Subject: Office display terminal, 150,000 a year

We supply text terminals to banks and booking offices. Clerks type and read at them all day, and we need a new one: a video display terminal with a separate keyboard on a cord.

The picture tube is already under contract. It is a 14-inch green tube, 298 by 228 mm across the face, 266 mm long, with a 20 mm neck. It weighs 4 kg, has no mounting ears, and the glass varies a little from tube to tube. The whole 237 by 172 mm picture must be visible. The clerk must be able to change the screen's angle by at least 7 degrees with one hand, and it must stay where it is put. Brightness and power must be in reach from the chair.

The terminal may be 350 mm wide, 330 high and 380 deep. The keyboard has 83 keys at the usual 19.05 mm pitch. It may be 470 by 160 mm and 40 high when flat, and its rear must lift by 15 mm or more for those who want it. Together they may weigh 9 kg.

It runs on 115 or 230 V, draws 50 W at most, and must be silent in rooms up to 35 °C. At the back we need an IEC C14 mains inlet and two DB-25 serial sockets. Safety is to IEC 60950-1. Expect 50 N on the power switch, 60 N on the mains plug, and 80 N from someone leaning on the back. Our repairers want the cover off with no more than six screws, and the set working without it.

Built cost must stay under 130 dollars. The factory is a plastics moulder with a small wire and press shop. Its moulds can have side slides but no lifters, and assembly is by hand.

---

**Requirements and load cases**

1. The tube sets the scale: 298 mm of glass in a 350 mm width. The loads are 4 kg of glass of uncertain size, 50 N sideways on the switch, 60 N forward on the mains plug, and 80 N on the back edge. With about 20 N of the terminal's own weight, the rear support sees about 100 N. The safety standard adds 250 N on a 30 mm disc anywhere on the case, and limits long slots in the top to 1 mm.

**A long tube over one flat board**

2. The face leans back 23 degrees near the rear end of its tilt range. The neck socket ends 272 mm behind the frame, so the lean drops it by 272 × sin 23 = 106 mm, and the rear housing can be low. One main board, 252 by 300 mm with an ear at each side, lies flat under the tube. Boards standing beside the neck would have only about 93 mm between funnel and socket. The circuit would need several boards with plugs between them, which the cost aim rules out.

3. The case is a front bezel, a deep collar and a rear enclosure, 318 mm wide. The bezel's window narrows to about 258 by 192 mm at the corners, where it meets the glass, which leaves more than 9 mm all round the picture.

**Holding glass that varies in size**

4. The chassis is 5 mm steel wire: a hoop round the funnel and two side frames. About 2.0 m of wire weighs 0.31 kg. A 1 mm steel pan under the board alone would weigh 0.59 kg and need a large die. Four stamped feet join the hoop to the bezel with one screw each.

5. The tube has no ears, so it lies on the window's rim and is held from behind. Rigid clamps would be loose on small glass and hard on large. Each foot therefore has a thin finger with a rubber cushion, and a 2 mm wire band draws the four fingers inward. A coil spring under the band's screw sets the pull at 80 N: 5 mm of squeeze at 16 N/mm. The assembler turns the screw until its washer shows in a sight hole, so nut friction does not matter. The cushions then press the tube forward with an estimated 300 N, about seven times the weight of tube and yoke.

**A cover that comes off while the set works**

6. The board hangs from six tabs on the side frames and carries the power switch, the sockets and the inlet's panel. The enclosure slides off rearward after four screws, two behind and two below, and the set still runs.

7. The enclosure needs open notches to pass the switch and the keyboard jack. Two small plates on the collar close them. Board and chassis each float 0.65 mm on their screws, so switch and jack stand 1.5 mm behind their plates.

8. Snap hooks inside the collar would need lifters, which the moulder lacks. Two screws into tabs on the hoop hold it.

**Cooling in silence**

9. There is no fan. Air enters through slots in the floor and the low rear wall, and leaves through the top. The top slots narrow from 2 to 1 mm, and those in the low roof over the mains corner are blind. Three cross ribs tie the slotted bars of the hump against the 250 N test.

**Tilt that stays where it is put**

10. A pedestal would add at least two large mouldings. A stepped prop would not hold every angle. Instead the case rocks on two rubber soles, and a sprung flap under the rear props it. The flap turns 38 degrees and the case 8.5.

11. A double torsion spring gives 1.1 N m with the flap nearly folded and balances the weight. Five disc springs press the hinge washers with 235 N. At a friction coefficient of 0.3, two faces at 3.9 mm mean radius hold 0.55 N m. With the flap fully open the spring falls to about 0.7 N m while the weight asks for at most about 0.86, so friction covers the difference. An acetal strip on the flap's edge glides on the desk.

**Controls**

12. Brightness is a slider in a groove under the screen, with 18 mm of travel. The bezel's slot stops it before the potentiometer reaches the ends of its 20 mm. The power switch is on the right side.

**An 83-key keyboard**

13. Main block and number pad span 20.5 pitches, or 390.5 mm, and the covers bring that to 419. Bought switches with 3.6 mm travel keep tooling cost down. Keys of two pitches and more get stabilisers. The 8 by 12 key matrix has no diodes, which saves 83 parts. Two folding feet, each 28 mm from its pivot to the centre of its round tip, lift the rear.

**Making it at 150,000 a year**

- Bezel, collar, enclosure, covers, caps, flap, side plates and rear plate: injection-moulded ABS, flame-retardant V0 for the terminal's case. This asks for draft, even walls and cored bosses. The collar's two slanted pilot holes are drilled in a jig.
- Hoop and side frames: wire bent on a CNC bender, one bend radius throughout, resistance-welded and zinc-plated.
- Feet, tabs, bracket and band lugs: progressive stamping, with extruded collars where a thread is needed.
- Band and springs: formed spring wire.
- Edge strip: extruded acetal, sawn to length.
- Cushions and soles: die-cut EPDM sheet.
- Bought: tube, yoke, flyback transformer, switches, stabilisers, sockets, inlet, potentiometer, screws and cords.

**Assembly by hand**

1. Weld and plate the chassis, glue in the cushions, and spring the band over its hooks.
2. Lay the bezel face down, place the tube, and screw the chassis over it. Hook on the band lugs and tighten to the sight hole.
3. Screw the finished main board up into its tabs. Push in the slider and connect the leads.
4. Screw on the collar, stick on the soles, and slide in the two side plates.
5. Fit spring, flap and bolt to the enclosure and set the friction. Slide the enclosure on, then fit the rear plate and four screws.
6. Close the keyboard with six screws and plug in the cord.

**Check against the brief**

- Terminal size: met, 318 wide, about 293 high and 342 deep over the tilt range, within 350 by 330 by 380.
- Keyboard: met, 83 keys at 19.05 mm; 419 by 138 (limit 470 by 160), 35.3 high flat (limit 40); the rear lifts 19.7 (at least 15).
- Whole picture visible: met, at least 9 mm clear all round.
- Tilt: met, 8.5 degrees where 7 are asked. Moving it with one hand and holding at every angle are to be tested, as both rest on the friction coefficient. There is no detent, so the flap swings open when the terminal is lifted.
- Brightness and power in reach: met, under the screen and on the right side; the switch, the farther one, is drawn 332 mm behind the keyboard's front edge.
- Mass: met by the parts' estimate, 7.6 kg against 9.
- Inlet and two serial sockets at the back: met.
- Cover: met, four screws of the six allowed, and the set runs without it. The flap comes off with the cover, so the rear must then be propped. One heat sink is live, so repairers must keep clear of it. Before release it must get an insulating pad under the part it cools, and a bond to earth; that part then runs hotter, which the 35 °C test has to cover.
- 115 or 230 V and 50 W: to be tested; the rating is 42 W.
- Silence and 35 °C: to be tested. There is no fan, but the flyback works at 20 kHz, at the edge of hearing.
- 50 N on the switch: to be tested. Two screws hold it, but they stand 46 mm or more from the nearest chassis screw, so the board's bending there has to be calculated too.
- 60 N on the plug: to be tested. If the hoop's lower bar took it all, it would pass its 235 MPa yield; the upper bar and the closed case share the load. How much they take must be worked out, and if the lower bar still yields it needs a brace or thicker wire.
- 80 N on the back: to be tested. The flap's plate averages 22 MPa against a yield of 42, but its grooved edge sees more, and that stress is still to be worked out.
- IEC 60950-1: to be tested. The top slots are 1 mm at the throat, but I estimate the hump's bars just under yield at 250 N. That is too little margin above high voltage: before release the bars must be deeper or their cross ribs closer, by an amount still to be worked out, and this may cost some airflow. The model doesn't have these changes yet: it still shows the hump's bars and ribs as they were, and leaves out the heat sink, with its pad and earth bond.
- 130 dollars: not costed. The wire chassis, single board, flap and diode-free matrix serve it, but parts, tooling and labour must be priced to show it.
- Moulds without lifters: not shown for every piece. The toolmaker must confirm that side slides alone release them.

Still open: three keys held together can read as four, which enters a wrong character. The key scan must reject such patterns, or the matrix must get diodes.

Trade-offs: the -12 V rail is unregulated, at about -11 V, and feeds only the serial line drivers. Both ports share one baud rate, which the buyer has yet to be asked about.

design.py (build123d, millimetres) builds the pieces and their assembly, and ends with product, the parts list, where each made piece names the folder of its shop programs. Its other words: bodies: what moves as one, the first standing still; joins: how the copies of a body hold; joints: a tree, each at 0 in the pose drawn; holds_by: the pair that keeps a setting, or hand, or load; lifted: off the floor for this move; stops: copies that meet at the end of a range; loops: pins that close a linkage; springs: their two ends; cables: drawn only; order: each copy with the way it comes from, and how far; show: about six seconds of the product at work; along: threaded on before the wire is fixed; in_place: wound, tied or threaded where it sits; yearly: how many are made in a year; spec: the ratings, loads, sizes and flows of such a product; turn: leaves its place by turning. Part 1 of 2:

FILE: design.py
"""Video display terminal: a 14-inch tube in a tilting case, and an 83-key keyboard on a coiled cord."""
from functools import cache
from itertools import accumulate
from math import asin, atan, cos, degrees, dist, hypot, pi, radians, sin, tan

from build123d import *


SIDES = (-1, 1)
UP = (Align.CENTER, Align.CENTER, Align.MIN)
DRAFT = 1
TAPER = tan(radians(DRAFT))
DESK = Rot(0, 0, -90)  # x along the keyboard, y away from the typist

# Screen frame: y runs back along the tube, z up the face, from the frame's lower front edge.
LEAN, FRAME_Z = 23, 60
SOLE_X, SOLE_W, SOLE_D, SOLE_T = 120, 40, 12, 1.5  # rubber soles, on which the case rocks without creeping
SCREEN = DESK * Location((0, 0, SOLE_T + FRAME_Z), (-LEAN, 0, 0))
WALL, EDGE = 3, 3
HALF, TOP, CHIN = 159, 248, -39
BOW_R = 1400  # the face is bowed in plan
GROOVE, GROOVE_DEEP = 8, 3
SEAM, BACK, LIP, GAP = 28, 104, 4, 1
SEAM_WAY = (cos(asin(HALF / BOW_R)), HALF / BOW_R, 0)  # how the bowed seam leaves the right side
ROCKER_EDGE, COLLAR_HEEL = (80, -31.2), -19  # the soles lie behind this edge of the collar
HEEL = SCREEN * Location((0, *ROCKER_EDGE), (degrees(atan((COLLAR_HEEL - ROCKER_EDGE[1]) / (BACK - ROCKER_EDGE[0]))), 0, 0))
WINDOW_W, WINDOW_H, REVEAL = 264, 198, 4
BADGE_X, BADGE_W = -103, 35
SLIDER_X, SLIDER_W, SLIDER_TRAVEL, POT_TRAVEL = 86, 62, 18, 20  # the slot stops the slider before the pot's ends
STEM_L, STEM_T, SLOT_DEEP, SNAP_X = 63.5, 3, 13, 9
SLIDER_TURN = degrees(asin(SLIDER_X / BOW_R))
SLIDER = Location((SLIDER_X, GROOVE_DEEP - (HALF**2 - SLIDER_X**2) / (2 * BOW_R), -GROOVE / 2), (0, 0, SLIDER_TURN))

# Tube, 35 cm diagonal with a 20 mm neck
TUBE_W, TUBE_H, TUBE_R, TUBE_Z = 298, 228, 35, TOP / 2
FACE_R, APEX, SKIRT, SHOULDER, YOKE_Y, THROAT, NECK_END, NECK_D = 1000, -4, 62, 20, 165, 56, 262, 20
CORNER_X, CORNER_Z, CORNER_TURN = TUBE_W / 2 - TUBE_R, TUBE_H / 2 - TUBE_R, 40
# At each corner: x runs outward from the centre of the glass's rounding.
CORNERS = [Location((0, 0, TUBE_Z)) * Location(Plane((sx * CORNER_X, 0, sz * CORNER_Z), (sx * cos(radians(CORNER_TURN)), 0, sz * sin(radians(CORNER_TURN))), (0, 1, 0)))
           for sx in SIDES for sz in SIDES]
BOSS_OUT, BOSS_TOP, GLASS_PLAY, EARTH_TAG = 46, 22, 0.8, (150.5, 54, -40)

# Body frame: the main board's underside is z = 0.
BODY_TILT = 4
BODY = DESK * Location((0, 0, SOLE_T + 15), (BODY_TILT, 0, 0))
TO_BODY = BODY.inverse() * SCREEN
BOX_HALF, BOX_AT, HUMP_HALF = 144, 120, 125  # half widths at y = BOX_AT
REAR_LOW, REAR_TOP, TOP_FALL = (331, -8), (324, 104), 4.5
HUMP_FOOT, HUMP_TOP = (271, 108), (210, 200)
VENT_W, VENT_PITCH, VENTS, VENT_GROOVE = 2, 4, 59, 1.2
VENT_THROAT, BLIND_FROM = 1, 78  # top slots narrow to 1 (IEC 60950-1), and are blind over the mains
SHELVES, SHELF_L, REAR_TIE = (0.3, 0.51, 0.72), 11, 60  # cross ribs behind the slots
NOTCH_END, NOTCH_Z, NOTCH_H = 141, 14, 27
BARRIER_X, BARRIER_T, BARRIER_ROOM = 145, 1.8, 1.5  # the room behind a plate takes the floats of board and chassis, 0.65 each
TONGUE_IN, LEAD_IN, STOP_X = 4.9, 1, 153.2  # a plate's tongue, its lead-ins for the enclosure, and the ears that stop it
BASE_Z, BASE_W, PASS_Z, PASS_X = (-2, 47), 9.5, (12, 42), 149  # a barrier plate's base, and the collar's gap under it
SWITCH_Y, JACK_Y, JACK_X = 126, 124, BARRIER_ROOM - BARRIER_X
SWITCH_X, SWITCH_PINS, SWITCH_LUG, SWITCH_LUG_H = BARRIER_X - BARRIER_ROOM - 2, 9.5, 13, 10
REST_X, REST_Y = 136, 250
LUG_X, LUG_Y = 133, 102  # the two screws from below
PLATE_W, PLATE_H, PLATE_Y, PLATE_Z, PLATE_SCREW = 92, 22, 322, 80, 35  # rear plate
PLATE_L = PLATE_W - 1  # its bosses locate it, and its ends clear the recess by 0.7 for the gate's vestige
PANEL_Y, INLET_X, INLET_Z, PORTS, PORT_Z = 322, 102, 15.5, (-5, -70), 7.9
PORT_SCREWS = 47.04  # DB-25, IEC 60807-3

# Main board and chassis
PCB, BOARD_HALF, BOARD_FRONT, BOARD_EAR = 1.6, 126, 22, 139
POT_X, POT_Y, FORK_Z, FLYBACK_X, FLYBACK_Y = 82.5, 49, 17, -48, 262
MAINS_AT, YOKE_AT, NECK_AT, GROUND_AT, COATING_AT = (119.5, 296), (-8, 238), (62, 286), (-64, 296), (62, 300)  # where the leads end
SWITCH_AT, GRID_AT, FOCUS_AT = (121.5, SWITCH_Y), (5, 300), (46, 302)
SWITCH_SCREWS = [(SWITCH_X - SWITCH_PINS, SWITCH_Y + s * SWITCH_LUG) for s in SIDES]
WIRE, WIRE_R, FRAME_X = 5, 8, 75
HOOP_X, HOOP_Z, HOOP_OUT = 148, 115, 37
FOOT_T, FOOT_W, FOOT_LEG, FOOT_FINGER, FOOT_HOOK, FOOT_END_R, FOOT_HOLE = 1.5, 12, 37, 30, 7, 5.5, 5.5
PAD_L, PAD_T, PAD_SQUEEZE, PAD_AT = 10, 4, 0.7, 22.5
FOOT_KNEE = TUBE_R + SKIRT + (PAD_T - PAD_SQUEEZE) * 2**0.5 - FOOT_LEG
HOOP_Y = FOOT_KNEE + FOOT_LEG + (FOOT_T + WIRE / 2) * 2**0.5 - HOOP_OUT
BAND_WIRE, BAND_R, BAND_X, BAND_Z, BAND_HEAD, BAND_HEAD_H = 2, 4, 137, 98.5, 4, 1.5
BAND_AT, BAND_GAP, BAND_TURN = 20, 4, 140  # the lugs lie along the funnel's flank, and meet if the band is drawn too far
LINK_T, LINK_W, LINK_L, LINK_BACK, LINK_TIP = 2, 12, 53, 10, 10  # a band lug; back and tips are measured from the line of pull
LINK_RAKE = 8  # the keyhole's leg is hooked, so that the pull keeps the wire's head at the slot's end
LINK_SEAT, LINK_FALL = Location((0, 0, LINK_L), (0, LINK_RAKE, 0)), tan(radians(LINK_RAKE))
LINK_POINTS = [(LINK_TIP, LINK_T / 2), (-LINK_BACK, LINK_T / 2), *[(x, LINK_L - x * LINK_FALL) for x in (-LINK_BACK, LINK_TIP * cos(radians(LINK_RAKE)))]]
LINK_HOLE, KEYHOLE, KEYHOLE_SLOT, SIGHT_HOLE = 4.3, 4.5, 2.4, 2
TENSION_WIRE, TENSION_D, TENSION_COILS, TENSION_FREE, TENSION_SET = 1.4, 8.4, 7, 21, 16  # the band's spring: 16 N/mm, 80 N as set
SIGHT_Z = LINK_T + TENSION_SET + 0.4  # the middle of the washer at that load
TAB_T, TAB_W, TAB_H, TAB_L, TAB_HOLE = 2, 12, 26, 15, 9
BRACKET_T, BRACKET_HALF, BRACKET_H, BRACKET_TOP, FLANGE_HALF, FLANGE_L, EARTH_X, EARTH_Y = 2.5, 82, 22, 94, 66, 25, 56, -16
BRACKET_WEB = BRACKET_H - 3 * BRACKET_T
TAB_POINTS = [(TAB_L, TAB_T / 2), (TAB_T / 2, TAB_T / 2), (TAB_T / 2, TAB_H)]
BRACKET_POINTS = [(-BRACKET_T / 2, -BRACKET_H), (-BRACKET_T / 2, -BRACKET_T / 2), (-FLANGE_L, -BRACKET_T / 2)]
FRAME_REAR, FRAME_TOP, FRAME_KNEE = PLATE_Y - WALL - BRACKET_T - WIRE / 2, 97, (256, 99)
TABS = [(s, y) for s in SIDES for y in (105, 195, 285)]
BOARD_SCREWS = [(s * (FRAME_X + WIRE / 2 + TAB_HOLE), y) for s, y in TABS]
COLLAR_TABS = [Location((s * 112, HOOP_Y - 2 + TAB_H, TUBE_Z + HOOP_Z - WIRE / 2)) * Location(Plane((0, 0, 0), (0, 0, -1), (0, -1, 0))) for s in SIDES]
FLOAT_HOLE, WELL_FLOOR = 4.3, 2.5  # an M3 screw floats 0.65 each way, as the welded tabs stray
PANEL_SCREWS, PANEL_BOSS = [(x, PANEL_Y - 4) for x in (-115, INLET_X - 19, INLET_X + 19)], 8
STUDS, STUD_L, FOIL = [(s * 60, y) for s in SIDES for y in (90, 215)], 3.7, 0.3
MAIN_CONTACT, KEY_CONTACT = (60, 99), (-92, 114)  # spring fingers that earth the shields

# Tilt flap, whose frame stands on the pivot with y along the flap
PIVOT_Y, PIVOT_DROP, HINGE_X, HINGE_T = 258, 8.5, 44, 4
FLAP_L, FLAP_HEEL, FLAP_TOP, FLAP_T, STRIP_T, TILT = 65, -14.4, -7, 2.5, 1.2, (-3, 35)
NOSE_R = FLAP_T / 2 + STRIP_T
NOSE = (FLAP_L - NOSE_R, FLAP_TOP - FLAP_T / 2)  # centre of the strip's round edge, which glides on the desk
DISCS, DISC_H = 5, 0.62  # DIN 2093 A 10, each pressed 0.13 from its free 0.75: 235 N
SPRING_WIRE, SPRING_R, SPRING_PITCH, SPRING_TURNS, SPRING_FREE = 2, 6, 2.2, 12, 98  # 1.1 N m as drawn, which balances the weight
SPRING_LEG, SPRING_LOOP, SPRING_BEND = 36, 10, 4
ARBOR_D, ARBOR_WALL, ARBOR_L = 8, 1.2, 2 * HINGE_X - 0.1

# Keyboard: its frame lies at the middle of the bottom cover's front edge.
KEYBOARD = DESK * Location((14, -207, 2.6), (2, 0, 0))
KB_HALF, KB_WING, KB_DEEP, KB_WALL = 209.5, 127, 138, 2.5
KB_SEAM, KB_DECK, KB_LEDGE, KB_BOARD, KB_SKIRT = 7, 18, 28, 6.5, 12
U, KEY_FRONT, KEY_LEFT, KEY_PAD, STROKE = 19.05, 13, -10.25, 6.25, 3.6  # left ends of main block and pad in key pitches
ROWS = [[2, 9.75, 1.25, 1, 1, 1], [1, 1.25, *[1] * 10, 1.75, 1, 1], [1.75, *[1] * 11, 2.25, 1], [1.5, *[1] * 13, 1.5], [*[1] * 13, 2, 1]]
PAD_ROWS = [[2, 1], [1] * 3, [1] * 4, [1] * 4, [1] * 4]
KEYS = [(w, (left + end - w / 2) * U, KEY_FRONT + (r + 0.5) * U, 0)  # width, x, y, turn
        for left, rows in ((KEY_LEFT, ROWS), (KEY_PAD, PAD_ROWS)) for r, row in enumerate(rows) for w, end in zip(row, accumulate(row))]
KEYS.append((2, (KEY_PAD + 3.5) * U, KEY_FRONT + U, 90))
CAPS = {1: "Key cap", 1.25: "Shift cap", 1.5: "Tab cap", 1.75: "Control cap", 2: "Double cap", 2.25: "Return cap", 9.75: "Space bar"}
CAP_LOW, CAP_H, CAP_WALL = 9.9, 9.9, 1.2  # above the board; pressed, the skirt stays 0.3 over the switch's flange
HOUSING_TOP, STEM_TOP, SOCKET_D = 11.6, 15.2, 5.5  # MX switch
KEY_PEG = 4
KEY_HOLES = [(0, 0, KEY_PEG), (-5.08, 0, 1.7), (5.08, 0, 1.7), (2.54, 5.08, 1.5), (-3.81, 2.54, 1.5)]  # MX switch pattern
GUIDE_X, GUIDE_HOLES = {2: 11.9, 2.25: 11.9, 9.75: 66.7}, [(-8.24, KEY_PEG), (7, 3)]  # MX stabilisers: half span by key width; y and size of a guide's holes
GUIDES = [(i, s * GUIDE_X[key[0]]) for i, key in enumerate(KEYS) if key[0] in GUIDE_X for s in SIDES]  # key and x of each guide
FIELDS = [(KEY_LEFT * U - 0.5, (KEY_LEFT + 16) * U + 0.5), (KEY_PAD * U - 0.5, (KEY_PAD + 4) * U + 0.5)]
LEDGE_FRONT = KEY_FRONT + 5 * U + 1.2
LEDGES = [(-184, FIELDS[0][1]), FIELDS[1]]
LEGEND_W, LEGEND_D, LEGEND_T = 68, 20, 0.5
LEGEND_AT = (sum(LEDGES[1]) / 2, (LEDGE_FRONT + KB_DEEP) / 2)
KB_SCREWS = [(s * 201.5, y) for s in SIDES for y in (7, 119)] + [(-12, 7), (0, 128)]
KB_POSTS = [(x * 36 - 2, KEY_FRONT + r * U) for x in range(-5, 6) for r in (1, 3, 5)]
KB_JACK_X, KB_JACK_Y = -171, 134.3
FEET_X, FEET_Y, LEG_W, LEG_L, LEG_T, LEG_OPEN = (-135, 157), 126, 24, 28, 3, 115
RING_X, RING_SEAT = LEG_W / 2 + 0.7, 4.5  # O-rings of 5 on the feet's pins brake them
BUMPERS = [(s * 185, 16) for s in SIDES]
PLUG_Z = 8.5  # 4P4C plug's axis above the board
CORD = [(-178, -54, 30), (-190, -40, 30), (-203, -18, 29), (-221, 14, 29), (-227, 46, 30), (-222, 80, 31), (-205, 110, 31), (-180, 131, 30)]
COIL_R, COIL_TURNS = 5, 36.5  # heat-set on a mandrel
TAIL_R, TAIL_TURN = 13, 60  # the cord's tail sweeps from the keyboard's plug into the coil; it is half way round at this angle


def in_body(y, z):
    """A point of the screen frame's side view, in the body frame."""
    return tuple((TO_BODY * Pos(0, y, z)).position)[1:]


def floor_at(y):
    return REAR_LOW[1] - (REAR_LOW[0] - y) * TAPER


def roof_at(y):
    return REAR_TOP[1] + (REAR_TOP[0] - y) * tan(radians(TOP_FALL))


def rear_at(z):
    return REAR_LOW[0] + (z - REAR_LOW[1]) * (REAR_TOP[0] - REAR_LOW[0]) / (REAR_TOP[1] - REAR_LOW[1])


def collar_at(z):
    y0, z0 = in_body(BACK, 0)
    return y0 + (z - z0) * tan(radians(LEAN + BODY_TILT))


PIVOT_Z = floor_at(PIVOT_Y) - PIVOT_DROP
PIVOT = (BODY * Pos(0, PIVOT_Y, PIVOT_Z)).position
FLAP_DOWN = degrees(asin((PIVOT.Z - NOSE_R) / hypot(*NOSE)) + atan(NOSE[1] / NOSE[0]))
FLAP_GAP = FLAP_DOWN + BODY_TILT + DRAFT  # between flap and enclosure floor
FLAP = Pos(PIVOT) * DESK * Rot(-FLAP_DOWN, 0, 0)
SWITCH = BODY * Location(Plane((SWITCH_X, SWITCH_Y, NOTCH_Z), (0, 1, 0), (1, 0, 0)))
INLET = BODY * Location(Plane((INLET_X, PANEL_Y + 2, INLET_Z), (-1, 0, 0), (0, 1, 0)))
JACKS = [BODY * Location((JACK_X, JACK_Y, PCB), (0, 0, 90)), KEYBOARD * Pos(KB_JACK_X, KB_JACK_Y, KB_BOARD + PCB)]
TUBE = SCREEN * Pos(0, 0, TUBE_Z)
FUNNEL = Vector(SHOULDER - TUBE_W / 2, SKIRT + SHOULDER), Vector(-THROAT / 2, YOKE_Y)  # its left flank
ANODE = Location(Plane(FUNNEL[0] * 0.7 + FUNNEL[1] * 0.3, (0, 0, 1), (FUNNEL[1] - FUNNEL[0]).rotate(Axis.Z, 90)))
BRACKET = BODY * Pos(0, PLATE_Y - WALL, BRACKET_TOP)
EARTHS = [BRACKET * Location((s * EARTH_X, EARTH_Y, 0), (0, 0, -90)) for s in SIDES]
KEY_PLACES = [KEYBOARD * Location((x, y, KB_BOARD + PCB), (0, 0, turn)) for _, x, y, turn in KEYS]
LEGS = [KEYBOARD * Pos(x, FEET_Y, -LEG_T / 2) for x in FEET_X]
PAD = Location((TUBE_R, 0, SKIRT), (0, 45, 0)) * Pos(-PAD_AT, 0, -PAD_SQUEEZE)
OVER, BACKWARD, ALONG_X = Rot(180, 0, 0), Rot(-90, 0, 0), Rot(0, 90, 0)


# ---- Shapes that several pieces use

def block(x0, x1, y0, y1, z0, z1):
    return Solid.make_box(abs(x1 - x0), abs(y1 - y0), abs(z1 - z0), Plane((min(x0, x1), min(y0, y1), min(z0, z1))))


def drafted(plane, w, h, depth, r=0, taper=DRAFT):
    """A rectangle on a plane, drawn along its normal with draft."""
    with BuildPart(mode=Mode.PRIVATE) as part:
        with BuildSketch(plane):
            RectangleRounded(w, h, r) if r else Rectangle(w, h)
        extrude(amount=depth, taper=taper)
    return part.part


def prism(points, x0, x1):
    """A side view (y, z) from x0 to x1."""
    return Solid.extrude(Face(Wire.make_polygon([(x0, y, z) for y, z in points])), (x1 - x0, 0, 0))


def peg(at, way, d, length, taper=DRAFT):
    return Solid.make_cone(d / 2, d / 2 - length * tan(radians(taper)), length, Plane(at, z_dir=way))


def facing(x, y, z, way):
    """A plane whose x is the piece's x."""
    return Plane((x, y, z), (1, 0, 0), way)


def behind(depth, slope=0):
    """All that lies behind the bowed face set back by depth; a slope leans it back below the groove."""
    bow, reach, rise = HALF**2 / (2 * BOW_R), 240, 340
    y, z = depth - bow + (-GROOVE + 80) * slope, -80
    ends = [(s * reach, y + BOW_R - (BOW_R**2 - reach**2) ** 0.5, z) for s in SIDES]
    plan = Wire([Edge.make_three_point_arc(ends[0], (0, y, z), ends[1]),
                 *Wire.make_polygon([ends[1], (reach, 400, z), (-reach, 400, z), ends[0]], close=False).edges()])
    return Solid.extrude(Face(plan), (0, -(rise + 80) * slope, rise + 80))


def casing(profile, half, at, wall):
    """A side view, set in by wall, that narrows rearward from half at y = at."""
    with BuildPart(mode=Mode.PRIVATE) as part:
        with BuildSketch(Plane.YZ):
            Polygon(*profile, align=None)
            if wall:
                offset(amount=-wall, kind=Kind.INTERSECTION)
        extrude(amount=200, both=True)
        with BuildSketch():
            Polygon(*[(s * (half - wall - (y - at) * TAPER), y) for s, y in ((1, 0), (1, 400), (-1, 400), (-1, 0))], align=None)
        extrude(amount=300, both=True, mode=Mode.INTERSECT)
        fillet(part.edges(), max(EDGE - wall, 0.8))
    return part.part


def bent_wire(points, d=WIRE, r=WIRE_R):
    with BuildPart(mode=Mode.PRIVATE) as part:
        with BuildLine() as path:
            FilletPolyline(*points, radius=r)
        with BuildSketch(Plane(points[0], z_dir=Vector(points[1]) - Vector(points[0]))):
            Circle(d / 2)
        sweep(path=path.wire())
    return part.part


def bent_strip(plane, points, t, width):
    """Sheet along a mid-line, with an inside radius of one thickness."""
    with BuildPart(mode=Mode.PRIVATE) as part:
        with BuildSketch(plane):
            with BuildLine():
                FilletPolyline(*points, radius=1.5 * t)
            trace(line_width=t)
        extrude(amount=width / 2, both=True)
    return part.part


def tapped_collar(at, way, d, t):
    """Extruded from sheet t, for a thread as long as its diameter."""
    add(Solid.make_cylinder((d + t) / 2, d - t, Plane(at, z_dir=way)))
    add(Solid.make_cylinder(d / 2, d, Plane(Vector(at) - Vector(way) * t, z_dir=way)), mode=Mode.SUBTRACT)


# ---- Case

@cache
def bezel_body(wall):
    """Frame, groove and chin, set in by wall, running on past the seam."""
    parts, start = [], SEAM + LIP + 1
    for half, z0, z1, front in ((HALF, 0, TOP, behind(wall)), (HALF, CHIN, -GROOVE, behind(wall, tan(radians(LEAN))))):
        part = drafted(facing(0, start, (z0 + z1) / 2, (0, -1, 0)), 2 * (half - wall), z1 - z0 - 2 * wall, 50, max(EDGE - wall, 1.2)) & front
        if not wall:
            part = part.chamfer(1.2, None, part.faces().sort_by(Axis.Y)[0].edges())
        parts.append(part)
    neck = drafted(facing(0, start, -GROOVE / 2, (0, -1, 0)), 2 * (HALF - GROOVE_DEEP - wall), GROOVE + 2 * wall + 5, 50) & behind(GROOVE_DEEP + wall)
    return parts[0] + neck + parts[1]


def lap(play):
    """The half lap of the seam: the collar's rebate, and with play the front bezel's lip."""
    inset = WALL - 0.5 + 2 * play
    return drafted(facing(0, 5, (TOP + CHIN) / 2, (0, 1, 0)), 2 * HALF - inset, TOP - CHIN - inset, 40, 1.6, 0.6) - behind(SEAM + LIP)


def window(wall):
    """The sloping reveal round the screen, grown by wall."""
    with BuildPart(mode=Mode.PRIVATE) as part:
        for y, inset in ((-12, -1), (13, REVEAL)):
            with BuildSketch(facing(0, y, TUBE_Z, (0, 1, 0))):
                RectangleRounded(WINDOW_W + 2 * (wall - inset), WINDOW_H + 2 * (wall - inset), 5 + wall)
        loft()
    return part.part


@cache
def glass(play=0):
    """The tube's face plate and skirt, with play round the skirt."""
    skirt = drafted(facing(0, SKIRT, 0, (0, -1, 0)), TUBE_W + 2 * play, TUBE_H + 2 * play, SKIRT - APEX + 1, TUBE_R + play)
    return skirt & (Pos(0, APEX + FACE_R, 0) * Rot(0, 0, 90) * Solid.make_sphere(FACE_R))


def slider_guide():
    """The tunnel behind the groove, and its slot, whose ends stop the slider."""
    place, length = Pos(SLIDER.position) * Pos(-0.35, 0, 0), 2 * SNAP_X + SLIDER_TRAVEL + 0.6
    tunnel = drafted(facing(0, SLOT_DEEP + 2, 0, (0, -1, 0)), length + 4, STEM_T + 4, SLOT_DEEP + 4, taper=-0.6).moved(place)
    slot = drafted(facing(0, -2, 0, (0, 1, 0)), length, STEM_T + 0.4, SLOT_DEEP + 4, taper=-0.6).moved(place)
    return tunnel & block(-50, 50, -5, SLOT_DEEP, -9, 9).moved(SLIDER), slot

def make_front_bezel():
    guide, slot = slider_guide()
    with BuildPart() as bezel:
        add(bezel_body(0) - behind(SEAM))
        add(bezel_body(WALL / 2 - 0.3) & lap(0.1))
        add(bezel_body(WALL), mode=Mode.SUBTRACT)
        ribs = [drafted(facing(x, -8, TUBE_Z + s * 111, (0, 1, 0)), 1.8, 28, 22, taper=0.6) for x in (-110, -55, 0, 55, 110) for s in SIDES]
        ribs += [drafted(facing(s * 144, -8, TUBE_Z + z, (0, 1, 0)), 30, 1.8, 24, taper=0.6) for z in (-60, -20, 20, 60) for s in SIDES]
        bosses = [peg((0, 0, BOSS_TOP), (0, 0, -1), 8.4, BOSS_TOP + 2, -DRAFT).moved(c * Pos(BOSS_OUT, 0)) for c in CORNERS]
        add(window(WALL - 0.6).fuse(*ribs, *bosses, guide) & bezel_body(1))
        add([window(0), glass(GLASS_PLAY).moved(Pos(0, 0, TUBE_Z)), slot], mode=Mode.SUBTRACT)
        add([peg((BOSS_OUT, 0, BOSS_TOP), (0, 0, -1), 3.5, BOSS_TOP - 2.5, 0.6).moved(c) for c in CORNERS], mode=Mode.SUBTRACT)
        add(drafted(facing(BADGE_X, 2, -GROOVE / 2, (0, -1, 0)), BADGE_W, GROOVE + 2, 10) & (behind(GROOVE_DEEP - 1.2) - behind(GROOVE_DEEP + 1)))
    return bezel.part


@cache
def collar_body(wall):
    profile = [(5, CHIN - SEAM * TAPER), (SEAM + 5, CHIN), ROCKER_EDGE, (BACK, COLLAR_HEEL), (BACK, TOP - (BACK - SEAM) * TAPER), (5, TOP + (SEAM - 5) * TAPER)]
    return casing(profile, HALF, SEAM, wall)


def collar_opening():
    """What the collar's rear wall leaves open: the enclosure's front, less half its wall."""
    outline = []
    for half, z in ((BOX_HALF, -5), (BOX_HALF, 131), (HUMP_HALF, 131), (HUMP_HALF, 228)):
        outline.append((half - WALL / 2 + 0.2 - (in_body(BACK - 3, z)[0] - BOX_AT) * TAPER, z))
    outline += [(-x, z) for x, z in reversed(outline)]
    return Solid.extrude(Face(Wire.make_polygon([(x, BACK - WALL - 1, z) for x, z in outline])), (0, WALL + 2, 0))


LUG = [(y, floor_at(y) + WALL + z) for y, z in ((LUG_Y - 12, 0), (LUG_Y + 5, 0), (LUG_Y + 5, 6.5), (LUG_Y - 10, 6.5))]
LUG_HOLES = [TO_BODY.inverse() * Location((s * LUG_X, LUG_Y, floor_at(LUG_Y) + WALL), (DRAFT, 0, 0)) for s in SIDES]
PILOT = 2.3  # for the 2.9 tapping screws


def tab_pockets(s):
    """Under the two tabs that hold a barrier plate's base; each opens through the collar's wall."""
    return [drafted(facing(s * (PASS_X + 1.5), BACK - WALL - 0.5, z + way * 1.3, (0, 1, 0)), 5.2, 3.2, WALL + 0.8 + BARRIER_T, taper=0.6) for z, way in zip(BASE_Z, (1, -1))]


def screw_well(tab):
    return peg((0, 0, -WELL_FLOOR), (0, 0, -1), 8.4, 9, -DRAFT).moved(tab * Pos(TAB_HOLE, 0, 0))


def make_back_bezel(drilled=True):
    with BuildPart() as collar:
        add(collar_body(0) & behind(SEAM + GAP))
        add([collar_body(WALL), lap(0), collar_opening()], mode=Mode.SUBTRACT)
        for s in SIDES:
            add(prism(LUG, -HALF, HALF).moved(TO_BODY.inverse()) & drafted(facing(s * LUG_X, BACK - WALL, 0, (0, 1, 0)), 6.6, 40, 30))
            add(block(s * (BOX_HALF - 5), s * PASS_X, BACK - WALL - 0.5, BACK + 1, *PASS_Z), mode=Mode.SUBTRACT)  # switch and jack pass here
            for z in BASE_Z:
                add(drafted(facing(s * (PASS_X + 1.5), BACK, z, (0, 1, 0)), 5, 4.6, BARRIER_T + 2))
            add(tab_pockets(s), mode=Mode.SUBTRACT)
        for tab in COLLAR_TABS:  # two screws hold the collar to the chassis, as snap hooks need lifters
            add(peg((TAB_HOLE, 0, 0), (0, 0, -1), 12.4, BACK - tab.position.Y, -DRAFT).moved(tab))
            add([screw_well(tab), peg((TAB_HOLE, 0, 0), (0, 0, -1), FLOAT_HOLE, WELL_FLOOR, -DRAFT).moved(tab)], mode=Mode.SUBTRACT)
        if drilled:
            with Locations(*LUG_HOLES):
                Cylinder(PILOT / 2, 14, mode=Mode.SUBTRACT)
    return collar.part


@cache
def enclosure_body(wall):
    (fy, fz), (ty, tz) = HUMP_FOOT, HUMP_TOP
    box = casing([(60, floor_at(60)), REAR_LOW, REAR_TOP, (60, roof_at(60))], BOX_HALF, BOX_AT, wall)
    root = (fy + 0.2 * (fy - ty), fz + 0.2 * (fz - tz))
    hump = casing([(100, root[1]), root, HUMP_TOP, (100, tz + (ty - 100) * tan(radians(LEAN + BODY_TILT)))], HUMP_HALF, BOX_AT, wall)
    body = box + hump
    if wall:  # the wall steps in behind the rear plate
        body -= drafted(facing(0, PLATE_Y - wall, PLATE_Z, (0, 1, 0)), PLATE_W + 2 * wall, PLATE_H + 2 * wall, 12, 2, -3)
    return body


def ahead_of_collar(by=0):
    return block(-250, 250, -200, BACK - by, -250, 450).moved(TO_BODY)


def vent(x, a, b, way, depth, throat=VENT_W - 0.3):
    """A slot from a to b in the side view, which narrows along way to its throat, 0.6 short of depth."""
    wires = []
    for down, shrink in ((-0.6, 0), (depth, (VENT_W - throat) / 2 * (depth + 0.6) / depth)):
        k = shrink / dist(a, b) * 2
        ends = [[p[i] + (q[i] - p[i]) * k + way[i] * down for i in (0, 1)] for p, q in ((a, b), (b, a))]
        wires.append(Wire.make_polygon([(x + s * (VENT_W / 2 - shrink), *ends[e]) for s, e in ((-1, 0), (1, 0), (1, 1), (-1, 1))]))
    return Solid.make_loft(wires, ruled=True)


def notch(s, reach=5):
    return prism([(80, NOTCH_Z - NOTCH_H / 2 - 61 * TAPER), (NOTCH_END, NOTCH_Z - NOTCH_H / 2), (NOTCH_END, NOTCH_Z + NOTCH_H / 2), (80, NOTCH_Z + NOTCH_H / 2 + 61 * TAPER)],
                 s * (BOX_HALF - 6), s * (BOX_HALF + reach))


def pivot_hole(s, reach=HINGE_T + 1):
    return peg((s * (HINGE_X - 0.5), PIVOT_Y, PIVOT_Z), (s, 0, 0), 5.2, reach, -0.6)


def make_enclosure():
    xs = [(i - (VENTS - 1) / 2) * VENT_PITCH for i in range(VENTS)]
    slope = lambda f: tuple(a + (b - a) * f for a, b in zip(HUMP_FOOT, HUMP_TOP))
    roof, rear, floor = (lambda y: (y, roof_at(y))), (lambda z: (rear_at(z), z)), (lambda y: (y, floor_at(y)))
    ends = roof(HUMP_FOOT[0] + 2), roof(REAR_TOP[0] - 4)
    vents = [vent(x, *ends, (0, -1), 3.6, VENT_THROAT) if x < BLIND_FROM else vent(x, *ends, (0, -1), VENT_GROOVE) for x in xs]
    vents += [vent(x, slope(0.08), slope(0.94), (0, -1), 6, VENT_THROAT) for x in xs]
    vents += [vent(x, rear(34), rear(98 if abs(x) > PLATE_W / 2 + 5 else PLATE_Z - PLATE_H / 2 - 5), (-1, 0), 3.6) for x in xs]
    vents += [vent(x, floor(145), floor(200), (0, 1), 3.6) for x in xs[1::2]]
    shelf = [(-SHELF_L, 0.8), (-1, 1), (-0.9, 10), (0.9, 10), (1, -1.5), (-SHELF_L, -0.8)]
    under = WALL * dist(HUMP_FOOT, HUMP_TOP) / (HUMP_FOOT[0] - HUMP_TOP[0])  # the slope's wall, measured upright
    ties = [[(y + u, z - under + v) for u, v in shelf] for y, z in map(slope, SHELVES)]
    ties += [[(PLATE_Y - 3, REAR_TIE - 0.9), (340, REAR_TIE - 1.2), (340, REAR_TIE + 1.2), (PLATE_Y - 3, REAR_TIE + 0.9)]]
    ties += [[(y, roof_at(y) + z) for u, z in ((-2, -WALL), (2, -WALL), (1.8, 0), (-1.8, 0)) for y in [(ends[0][0] + ends[1][0]) / 2 + u]]]
    with BuildPart() as shell:
        add(enclosure_body(0) - ahead_of_collar())
        for half, z0, z1 in ((BOX_HALF, 45, 70), (BOX_HALF, 85, 110), (HUMP_HALF, 135, 180)):  # tabs that enter the collar
            tab = prism([(collar_at(z0) - 4, z0 + 1), (collar_at(z0) + 1, z0), (collar_at(z1) + 1, z1), (collar_at(z1) - 4, z1 - 1)], -half, half)
            add(tab & enclosure_body(WALL / 2))
        add(enclosure_body(WALL), mode=Mode.SUBTRACT)
        add(drafted(facing(0, PLATE_Y, PLATE_Z, (0, 1, 0)), PLATE_W + 0.4, PLATE_H + 0.4, 8, 2, -3), mode=Mode.SUBTRACT)
        for s in SIDES:
            with BuildPart() as lug:
                add(drafted(facing(s * (HINGE_X + HINGE_T / 2), PIVOT_Y, floor_at(PIVOT_Y) + 1, (0, 0, -1)), HINGE_T + 0.17, 44, PIVOT_DROP + 7.5, taper=0.51))
                add(prism([(PIVOT_Y + u, PIVOT_Z + v) for u, v in ((-20, 11), (-5, -6), (5, -6), (20, 11))], -60, 60), mode=Mode.INTERSECT)
            seat = drafted(facing(s * (HINGE_X + 1.6), PIVOT_Y, floor_at(PIVOT_Y) + 1, (0, 0, -1)), 6.2, 13, PIVOT_DROP + 1, taper=0.51)
            add(seat - [peg((s * x, PIVOT_Y, PIVOT_Z), (way, 0, 0), d + 0.2, 3, -0.6)  # cradles that line up arbor and washer for the bolt
                        for x, way, d in ((HINGE_X + 0.2, -s, ARBOR_D), (HINGE_X + HINGE_T - 0.2, s, 10))])
            add(peg((s * REST_X, REST_Y, floor_at(REST_Y) + 0.5), (0, 0, -1), 4.4, 7, 4))
            add([notch(s), pivot_hole(s), peg((s * LUG_X, LUG_Y, floor_at(LUG_Y) + WALL + 0.5), (0, 0, -1), 3.3, 4, -DRAFT),
                 peg((s * PLATE_SCREW, PLATE_Y - WALL - 0.5, PLATE_Z), (0, 1, 0), 8.2, 4, -DRAFT)], mode=Mode.SUBTRACT)
        for x, z, w, h in ((INLET_X, INLET_Z, 35, 27), (sum(PORTS) / 2, PORT_Z + 1, 132, 21)):
            add(drafted(facing(x, PANEL_Y + 1, z, (0, 1, 0)), w, h, 10, 2, -2), mode=Mode.SUBTRACT)
        add(vents, mode=Mode.SUBTRACT)
        add([prism(tie, -HALF, HALF) & enclosure_body(VENT_GROOVE) for tie in ties])
    return shell.part


def barrier_barb(s):
    """Clicks into the collar's gap as the base slides under its tabs."""
    outline = [(BARRIER_X + 1, 0.5), (BARRIER_X + 1, 0), (PASS_X - 0.8, -0.5), (PASS_X - 0.1, -0.5), (PASS_X - 0.1, 0.5)]
    return Solid.extrude(Face(Wire.make_polygon([(s * x, BACK + y, PASS_Z[1] - 1) for x, y in outline])), (0, 0, -5)).moved(TO_BODY)


def barrier_ears(s, x0, x1):
    """At both ends of the base; they stop it against the collar's tabs."""
    return [block(s * x0, s * x1, BACK + 0.1, BACK + BARRIER_T - 0.1, z + way * 0.3, z - way * 1.8).moved(TO_BODY) for z, way in zip(BASE_Z, (1, -1))]


def barrier_lead_in(s):
    """The bevel inside the plate's rear edge, which guides the enclosure's wall in."""
    outline = [(0, -2.1), (LEAD_IN, -0.3), (LEAD_IN, 0), (0, 0)]
    return Solid.extrude(Face(Wire.make_polygon([(s * (BARRIER_X + x), NOTCH_END + y, NOTCH_Z - NOTCH_H) for x, y in outline])), (0, 0, 2 * NOTCH_H))


def make_barrier(s):
    """The plate that frames the switch (s = 1) or the keyboard jack."""
    low, high, end = NOTCH_Z - NOTCH_H / 2 - 1.5, NOTCH_Z + NOTCH_H / 2 + 1.5, NOTCH_END - 0.3
    side = lambda x, y, z, way: Plane((s * x, y, z), (0, 1, 0), (way, 0, 0))
    with BuildPart() as plate:
        add(prism([(collar_at(low) + 1, low), (end, low), (end, high), (collar_at(high) + 1, high)], s * BARRIER_X, s * (BARRIER_X + BARRIER_T)))
        add(drafted(side(BARRIER_X, BACK + BARRIER_T / 2, sum(BASE_Z) / 2, s), BARRIER_T, BASE_Z[1] - BASE_Z[0], BASE_W, taper=0.6).moved(TO_BODY))
        add([barrier_barb(s), *barrier_ears(s, STOP_X, BARRIER_X + BASE_W)])
        add(barrier_lead_in(s), mode=Mode.SUBTRACT)
        tongue = [(LEAD_IN, end - 1.8), (LEAD_IN, end), (-TONGUE_IN, end + 0.1), (-TONGUE_IN, end + 2.5),  # behind the enclosure's wall
                  (-TONGUE_IN - LEAD_IN, end + 5), (-TONGUE_IN - 2, end + 5), (-TONGUE_IN - 2, end - 1.6)]
        add(Solid.extrude(Face(Wire.make_polygon([(s * (BARRIER_X + x), y, low) for x, y in tongue])), (0, 0, high - low))
            & drafted(side(BARRIER_X + LEAD_IN, end, NOTCH_Z, -s), 20, NOTCH_H - 4, 8))
        y, z, w, h = (SWITCH_Y, NOTCH_Z, 19, 13) if s > 0 else (JACK_Y, PCB + PLUG_Z + 3, 13, 16)
        add(drafted(side(BARRIER_X, y, z, s), w, h, BARRIER_T, 1, -5), mode=Mode.SUBTRACT)
    return plate.part


def make_switch_plate():
    return make_barrier(1)


def make_jack_plate():
    return make_barrier(-1)


def make_rear_plate():
    with BuildPart() as plate:
        add(drafted(Plane.XY, PLATE_L, PLATE_H, 2, 2, 2))
        with Locations(*[(s * PLATE_SCREW, 0) for s in SIDES]):
            add(peg((0, 0, 0), (0, 0, -1), 8, WALL - 0.3))
            add(peg((0, 0, 2), (0, 0, -1), 4.5, 5), mode=Mode.SUBTRACT)
    return plate.part


def panel_hole(x, y, length=PANEL_BOSS + 0.5):
    return peg((x, y, PCB + PANEL_BOSS), (0, 0, -1), PILOT, length, -0.6)


def make_rear_panel():
    with BuildPart() as panel:
        add(block(1 - BOARD_HALF, BOARD_HALF - 1, PANEL_Y, PANEL_Y + 2, -2, 30))
        for x, y in PANEL_SCREWS:
            add(drafted(facing(x, PANEL_Y, PCB + PANEL_BOSS / 2, (0, -1, 0)), 6.2, PANEL_BOSS, 7, taper=0.51))
            add(panel_hole(x, y), mode=Mode.SUBTRACT)
        add(drafted(facing(0, PANEL_Y, 28.6, (0, -1, 0)), 2 * BOARD_HALF - 2.4, 1.4, 4))
        for s in SIDES:  # ribs that carry the plug's push down to the screws
            add(drafted(facing(INLET_X + s * 22.2, PANEL_Y, PCB + 13.6, (0, -1, 0)), 1.4, 27.2, 6, taper=0.51))
        with BuildSketch(facing(0, PANEL_Y - 0.5, 0, (0, 1, 0))):
            with Locations((INLET_X, -INLET_Z)):
                RectangleRounded(27.5, 20, 2)  # IEC 60320 C14
            with Locations(*[(x, -PORT_Z) for x in PORTS]):
                RectangleRounded(41, 10.6, 2)  # DB-25
                with GridLocations(PORT_SCREWS, 0, 2, 1):
                    Circle(1.6)
        extrude(amount=3, mode=Mode.SUBTRACT)
    return panel.part


def make_slider():
    with BuildPart() as slider:
        add(block(-SLIDER_W / 2, SLIDER_W / 2, -3.7, -0.1, -3, 3))
        with Locations((0, -3.7)), GridLocations(2.6, 0, 23, 1):
            Box(1.2, 1.6, 6, mode=Mode.SUBTRACT)
        add(block(-4.5, 4.5, -0.2, STEM_L, -STEM_T / 2, STEM_T / 2))
        add(block(-2.3, 2.3, STEM_L - 16, STEM_L, -2, 2), mode=Mode.SUBTRACT)  # the fork
        with BuildSketch():  # its mouth, which finds the lever
            Polygon((-2.3, STEM_L - 3.5), (2.3, STEM_L - 3.5), (3.9, STEM_L), (-3.9, STEM_L), align=None)
        extrude(amount=2, both=True, mode=Mode.SUBTRACT)
        barb = SLOT_DEEP + 0.2
        for s in SIDES:  # snap arms
            add(prism([(-0.2, 0), (barb + 3, 0), (barb + 3, 1), (barb + 0.5, 2.5), (barb, 2.5), (barb, 1.4), (-0.2, 1.4)], s * (SNAP_X - 3), s * SNAP_X))
    return slider.part


# ---- Chassis

def octagon(x, z, out, y):
    """Half a loop round the funnel, from the top down the right side, with its corners cut off at out."""
    c, s = cos(radians(CORNER_TURN)), sin(radians(CORNER_TURN))
    quarter = [(CORNER_X + (out - (z - CORNER_Z) * s) / c, y, z), (x, y, CORNER_Z + (out - (x - CORNER_X) * c) / s)]
    return quarter + [(x, y, -z) for x, y, z in reversed(quarter)]


def hoop_points():
    half = [(0.1, HOOP_Y, HOOP_Z), *octagon(HOOP_X, HOOP_Z, HOOP_OUT, HOOP_Y)]
    return half + [(-x, y, z) for x, y, z in reversed(half)]


def frame_points():
    top, low = (Vector(0, *in_body(HOOP_Y, TUBE_Z + s * HOOP_Z)) for s in (1, -1))
    knee = Vector(0, *FRAME_KNEE)
    return [top + (knee - top).normalized() * WIRE / 2, knee, Vector(0, FRAME_REAR, FRAME_TOP), Vector(0, FRAME_REAR, low.Z), low + Vector(0, WIRE / 2, 0)]


def make_hoop():
    return bent_wire(hoop_points())


def make_side_frame():
    return bent_wire(frame_points())


def foot_points():
    """Flange, leg, a finger over the glass's shoulder, and a hook for the tension band."""
    mid, knee = FOOT_LEG + FOOT_T / 2, FOOT_KNEE + FOOT_T / 2 * (2**0.5 - 1)
    x, z = mid - FOOT_FINGER / 2**0.5, knee + FOOT_FINGER / 2**0.5
    return [(BOSS_OUT + 5, BOSS_TOP + FOOT_T / 2), (mid, BOSS_TOP + FOOT_T / 2), (mid, knee), (x, z), (x + FOOT_HOOK / 2**0.5, z + FOOT_HOOK / 2**0.5)]


def make_chassis_foot():
    with BuildPart() as foot:
        add(bent_strip(Plane.XZ, foot_points(), FOOT_T, FOOT_W))
        fillet(foot.edges().filter_by(Axis.Z).group_by(Axis.X)[-1], FOOT_END_R)
        with Locations((BOSS_OUT, 0, BOSS_TOP)):
            Cylinder(FOOT_HOLE / 2, 6, mode=Mode.SUBTRACT)
    return foot.part


BAND_OUT, BAND_Y = foot_points()[3][0] + (1.5 * 2**0.5 - 1) * FOOT_T + BAND_WIRE / 2, foot_points()[3][1]
BAND_LUGS = [TUBE * Location((BAND_X, BAND_Y, BAND_AT), (0, 0, BAND_TURN)) * Rot(over, 0, 0) * Pos(0, 0, BAND_GAP / 2) for over in (0, 180)]


def band_points():
    right = octagon(BAND_X, BAND_Z, BAND_OUT, BAND_Y)
    seat = LINK_L - LINK_T / 2 / cos(radians(LINK_RAKE)) - (BAND_HEAD**2 - KEYHOLE_SLOT**2) ** 0.5 / 2 * LINK_FALL  # a head bears on both edges of the slot
    low, high = ((BAND_X, BAND_Y, BAND_AT + s * (BAND_GAP / 2 + seat - BAND_HEAD_H)) for s in SIDES)
    return [high, right[1], right[0], *[(-x, y, z) for x, y, z in right], right[3], right[2], low]


def make_tension_band():
    """Its screw draws the feet's soft fingers in until the pads press, whatever the size of the glass."""
    points = band_points()
    with BuildPart() as band:
        add(bent_wire(points, BAND_WIRE, BAND_R))
        for end, way in ((points[0], 1), (points[-1], -1)):  # button heads
            add(Solid.make_cylinder(BAND_HEAD / 2, BAND_HEAD_H, Plane(end, z_dir=(0, 0, way))))
    return band.part


def make_band_lug():
    """Screw hole and keyhole both lie on the wire's line of pull. The screw is turned until its washer stands at the sight hole."""
    with BuildPart() as lug:
        add(bent_strip(Plane.XZ, LINK_POINTS, LINK_T, LINK_W))
        Cylinder(LINK_HOLE / 2, 2 * LINK_T, mode=Mode.SUBTRACT)
        with BuildSketch(Plane(LINK_SEAT)):
            SlotCenterPoint((KEYHOLE / 2, 0), (0, 0), KEYHOLE_SLOT)
            with Locations((KEYHOLE, 0)):
                Circle(KEYHOLE / 2)
        extrude(amount=LINK_T, both=True, mode=Mode.SUBTRACT)
        with Locations(Pos(-LINK_BACK, 0, SIGHT_Z) * ALONG_X):
            Cylinder(SIGHT_HOLE / 2, LINK_T, mode=Mode.SUBTRACT)
    return lug.part


def make_band_spring():
    with BuildPart() as spring:
        Cylinder(TENSION_D / 2, TENSION_SET, align=UP)
        Cylinder(TENSION_D / 2 - TENSION_WIRE, TENSION_SET, align=UP, mode=Mode.SUBTRACT)
    return spring.part

def make_corner_pad():
    with BuildPart() as pad:
        with BuildSketch():
            RectangleRounded(PAD_L, FOOT_W, 1)
        extrude(amount=PAD_T)
    return pad.part


def make_sole():
    with BuildPart() as sole:
        with BuildSketch():
            RectangleRounded(SOLE_W, SOLE_D, 1)
        extrude(amount=SOLE_T)
    return sole.part


def make_board_tab():
    with BuildPart() as tab:
        add(bent_strip(Plane.XZ, TAB_POINTS, TAB_T, TAB_W))
        tapped_collar((TAB_HOLE, 0, TAB_T), (0, 0, 1), 3, TAB_T)
    return tab.part


def make_rear_bracket():
    with BuildPart() as bracket:
        add(bent_strip(Plane.YZ, BRACKET_POINTS, BRACKET_T, 2 * FLANGE_HALF))
        add(block(-BRACKET_HALF, BRACKET_HALF, -BRACKET_T, 0, -BRACKET_H, BRACKET_WEB - BRACKET_H))
        for s in SIDES:
            tapped_collar((s * PLATE_SCREW, -BRACKET_T, PLATE_Z - BRACKET_TOP), (0, -1, 0), 4, BRACKET_T)
            tapped_collar((s * EARTH_X, EARTH_Y, -BRACKET_T), (0, 0, -1), 4, BRACKET_T)
    return bracket.part


# ---- Boards and shields

MAIN_OUTLINE = [(s * x, y) for s, ear, w in ((1, SWITCH_Y, SWITCH_LUG + 4), (-1, JACK_Y, 12))  # an ear carries the switch, another the jack
                for x, y in [(BOARD_HALF, BOARD_FRONT), (BOARD_HALF, ear - w), (BOARD_EAR, ear - w), (BOARD_EAR, ear + w), (BOARD_HALF, ear + w), (BOARD_HALF, PANEL_Y)][::s]]
MAIN_HOLES = PANEL_SCREWS + STUDS + SWITCH_SCREWS
KEY_OUTLINE = [(206.2, 3.3), (206.2, 123.2), (105, 123.2), (105, KB_JACK_Y), (-115, KB_JACK_Y), (-115, 123.2), (-155, 123.2), (-155, KB_JACK_Y),
               (-180, KB_JACK_Y), (-180, 123.2), (-206.2, 123.2), (-206.2, 3.3)]


def board(outline, holes, pegs):
    """A bare board with its screw holes, and the holes (place, x, y, d) for the pegs of its larger parts."""
    with BuildPart() as part:
        with BuildSketch() as plan:
            Polygon(*outline, align=None)
            fillet(plan.vertices(), 1)
            with Locations(*holes):
                Circle(1.6, mode=Mode.SUBTRACT)
            for d in {d for *_, d in pegs}:
                with Locations(*[place * Pos(x, y) for place, x, y, size in pegs if size == d]):
                    Circle(d / 2, mode=Mode.SUBTRACT)
        extrude(amount=PCB, dir=(0, 0, 1))
    return part.part


def make_main_board():
    pegs = [(Location((JACK_X, JACK_Y), 90), s * 3.75, -7.95, 3.2) for s in SIDES]
    pegs += [(Pos(x, PANEL_Y), s * PORT_SCREWS / 2, -9.5, 3.2) for x in PORTS for s in SIDES]
    pegs += [(Pos(POT_X, POT_Y), s * x, y, 1.7) for x, y in ((11.4, 4.2), (12.6, -4.2)) for s in SIDES]
    pegs += [(Pos(p), 0, 0, FLOAT_HOLE) for p in BOARD_SCREWS]
    return board(MAIN_OUTLINE, MAIN_HOLES, pegs + [(Pos(p), 0, 0, 1.6) for p in (GROUND_AT, COATING_AT, GRID_AT, FOCUS_AT)])


def make_key_board():
    pegs = [(Location((x, y), turn), *peg_hole) for _, x, y, turn in KEYS for peg_hole in KEY_HOLES]
    pegs += [(Location(KEYS[i][1:3], KEYS[i][3]), x, y, d) for i, x in GUIDES for y, d in GUIDE_HOLES]
    pegs += [(Pos(KB_JACK_X, KB_JACK_Y), s * 3.75, -7.95, 3.2) for s in SIDES]
    return board(KEY_OUTLINE, KB_SCREWS, pegs)


MAIN_SHIELD = (150, 225, 152, [(x, y, 3.2) for x, y in STUDS])  # width, depth, middle y, holes
KEY_SHIELD = (384, 106, 67.5, [(x, y, 4.5) for x, y in KB_POSTS])


def shield(w, d, y, holes):
    with BuildPart() as part:
        with BuildSketch():
            with Locations((0, y)):
                RectangleRounded(w, d, 5)
            for hx, hy, hole in holes:
                with Locations((hx, hy)):
                    Circle(hole / 2, mode=Mode.SUBTRACT)
        extrude(amount=FOIL)
    return part.part


def make_main_shield():
    return shield(*MAIN_SHIELD)


def make_key_shield():
    return shield(*KEY_SHIELD)


# ---- Tilt

CHEEK_X, FLAP_UNDER = HINGE_X + HINGE_T + 1, FLAP_TOP - FLAP_T
STRIP_HALF = CHEEK_X - 0.5  # the strip lies between the cheeks, which run on to the nose
CATCH_Y, SNAP_ROOM = FLAP_L - 6.5, 0.25  # the groove's catching wall, and the room to the barb when the strip is pushed home
BARB_Y = CATCH_Y - SNAP_ROOM


def flap_hole(s):
    return peg((s * (CHEEK_X - 0.5), 0, 0), (s, 0, 0), 5.2, HINGE_T + 1, -0.6)


def make_tilt_flap():
    stop = lambda y, tilt: (y, (PIVOT_DROP + y * sin(radians(FLAP_GAP + tilt))) / cos(radians(FLAP_GAP + tilt)))  # lies on the enclosure's floor
    cheek = [(FLAP_HEEL, FLAP_UNDER), (NOSE[0], FLAP_UNDER), (NOSE[0] - 0.2, FLAP_TOP + 2), stop(22, TILT[0]), (4, 7), (-4, 6.5), stop(-14, TILT[1])]
    with BuildPart() as flap:
        add(block(-CHEEK_X - 1, CHEEK_X + 1, 10, NOSE[0], FLAP_UNDER, FLAP_TOP))
        add(block(-CHEEK_X - 0.2, CHEEK_X + 0.2, FLAP_L - 9.2, CATCH_Y, FLAP_TOP - 0.6, FLAP_TOP), mode=Mode.SUBTRACT)  # takes the strip's barb
        add(drafted(Plane((0, SPRING_LEG + 4, FLAP_TOP)), 2 * CHEEK_X + 2, 1.8, 5))  # carries the spring's push to the cheeks
        for s in SIDES:
            add(prism(cheek, s * (CHEEK_X - 1), s * (CHEEK_X + HINGE_T)) & drafted(Plane((s * (CHEEK_X + 10), 20, FLAP_UNDER)), 20.17, 100, 25, taper=0.51))
            add(flap_hole(s), mode=Mode.SUBTRACT)
            for x in (16, 24, 32, 40):
                add(drafted(Plane((s * x, 33, FLAP_TOP)), 1.6, 40, 4))
        roots = flap.edges().filter_by(Axis.Y).filter_by_position(Axis.Z, FLAP_TOP - 0.1, FLAP_TOP + 0.1).filter_by_position(Axis.Y, 0, FLAP_L - 9)
        fillet([edge for edge in roots if abs(edge.center().X) > STRIP_HALF], FLAP_T / 2)  # where the cheeks meet the plate, up to the strip
    return flap.part


STRIP_SECTION = [(NOSE[0], NOSE[1] + NOSE_R), (FLAP_L - 9, NOSE[1] + NOSE_R), (FLAP_L - 9, FLAP_TOP + 0.2), (FLAP_L - 7, FLAP_TOP - 0.5), (BARB_Y, FLAP_TOP - 0.5),
                 (BARB_Y, FLAP_TOP), (NOSE[0], FLAP_TOP), (NOSE[0], FLAP_UNDER), (FLAP_L - 9, FLAP_UNDER), (FLAP_L - 9, NOSE[1] - NOSE_R), (NOSE[0], NOSE[1] - NOSE_R)]


def make_edge_strip():
    with BuildPart() as strip:
        with BuildSketch(Plane.YZ):
            with BuildLine():
                Polyline(*STRIP_SECTION)
                CenterArc(NOSE, NOSE_R, -90, 180)
            make_face()
        extrude(amount=STRIP_HALF, both=True)
    return strip.part


def make_arbor():
    with BuildPart() as arbor:
        Cylinder(ARBOR_D / 2, ARBOR_L)
        Cylinder(ARBOR_D / 2 - ARBOR_WALL, ARBOR_L, mode=Mode.SUBTRACT)
    return arbor.part


# The outer legs bear on the enclosure's floor, the loop between the coils on the flap.
SPRING_RISE = FLAP_GAP + degrees(asin((PIVOT_DROP - SPRING_WIRE / 2) / hypot(SPRING_LEG, SPRING_R)) - atan(SPRING_R / SPRING_LEG))
SPRING_WRAP = 360 * SPRING_TURNS + 180 - SPRING_RISE
SPRING_X = SPRING_LOOP + SPRING_PITCH * SPRING_WRAP / 360
SPRING_TIP = Vector(0, SPRING_LEG, SPRING_R).rotate(Axis.X, SPRING_RISE)


def make_tilt_spring():
    r = SPRING_WIRE / 2
    with BuildPart() as spring:
        add(bent_wire([(-SPRING_LOOP, 0, -SPRING_R), (-SPRING_LOOP, SPRING_LEG, -SPRING_R), (SPRING_LOOP, SPRING_LEG, -SPRING_R), (SPRING_LOOP, 0, -SPRING_R)], SPRING_WIRE, SPRING_BEND))
        for s in SIDES:
            with Locations(Pos(s * (SPRING_LOOP + SPRING_X) / 2, 0, 0) * ALONG_X):
                Cylinder(SPRING_R + r + 0.02, SPRING_X - SPRING_LOOP + SPRING_WIRE + 0.04)
                Cylinder(SPRING_R - r - 0.02, SPRING_X, mode=Mode.SUBTRACT)
            add(Solid.make_cylinder(r, SPRING_LEG, facing(s * SPRING_X, 0, SPRING_R, (0, 1, 0))).rotate(Axis.X, SPRING_RISE))
    return spring.part


# ---- Keyboard

def kb_plan(z0, z1, inset, ledge=None):
    """Wings and ledges, set in by inset, drafted from z0 toward z1; the ledges run on to ledge."""
    way = (0, 0, 1 if z1 > z0 else -1)
    body = drafted(facing(0, KB_WING / 2, z0, way), 2 * (KB_HALF - inset), KB_WING - 2 * inset, abs(z1 - z0), max(3 - inset, 1), 1.5)
    ledges = [drafted(facing((x0 + x1) / 2, (LEDGE_FRONT + KB_DEEP) / 2, z0, way), x1 - x0 - 2 * inset, KB_DEEP - LEDGE_FRONT - 2 * inset,
                      abs((ledge or z1) - z0), max(2.5 - inset, 1.2), 1.5) for x0, x1 in LEDGES]
    if ledge and not inset:
        body, *ledges = [p.fillet(1.5, p.faces().sort_by(Axis.Z)[-1].edges()) for p in (body, *ledges)]
    return body.fuse(*ledges)


def key_field(x0, x1, grow, z0, z1, taper):
    return drafted(facing((x0 + x1) / 2, KEY_FRONT + 2.5 * U, z0, (0, 0, 1)), x1 - x0 + 2 * grow, 5 * U + 1 + 2 * grow, z1 - z0, 0, taper)


def jack_notch(reach=0):
    return drafted(facing(KB_JACK_X, KB_DEEP + reach / 2, KB_SEAM, (0, 0, 1)), 12.6, 9 + reach, 18, taper=2)
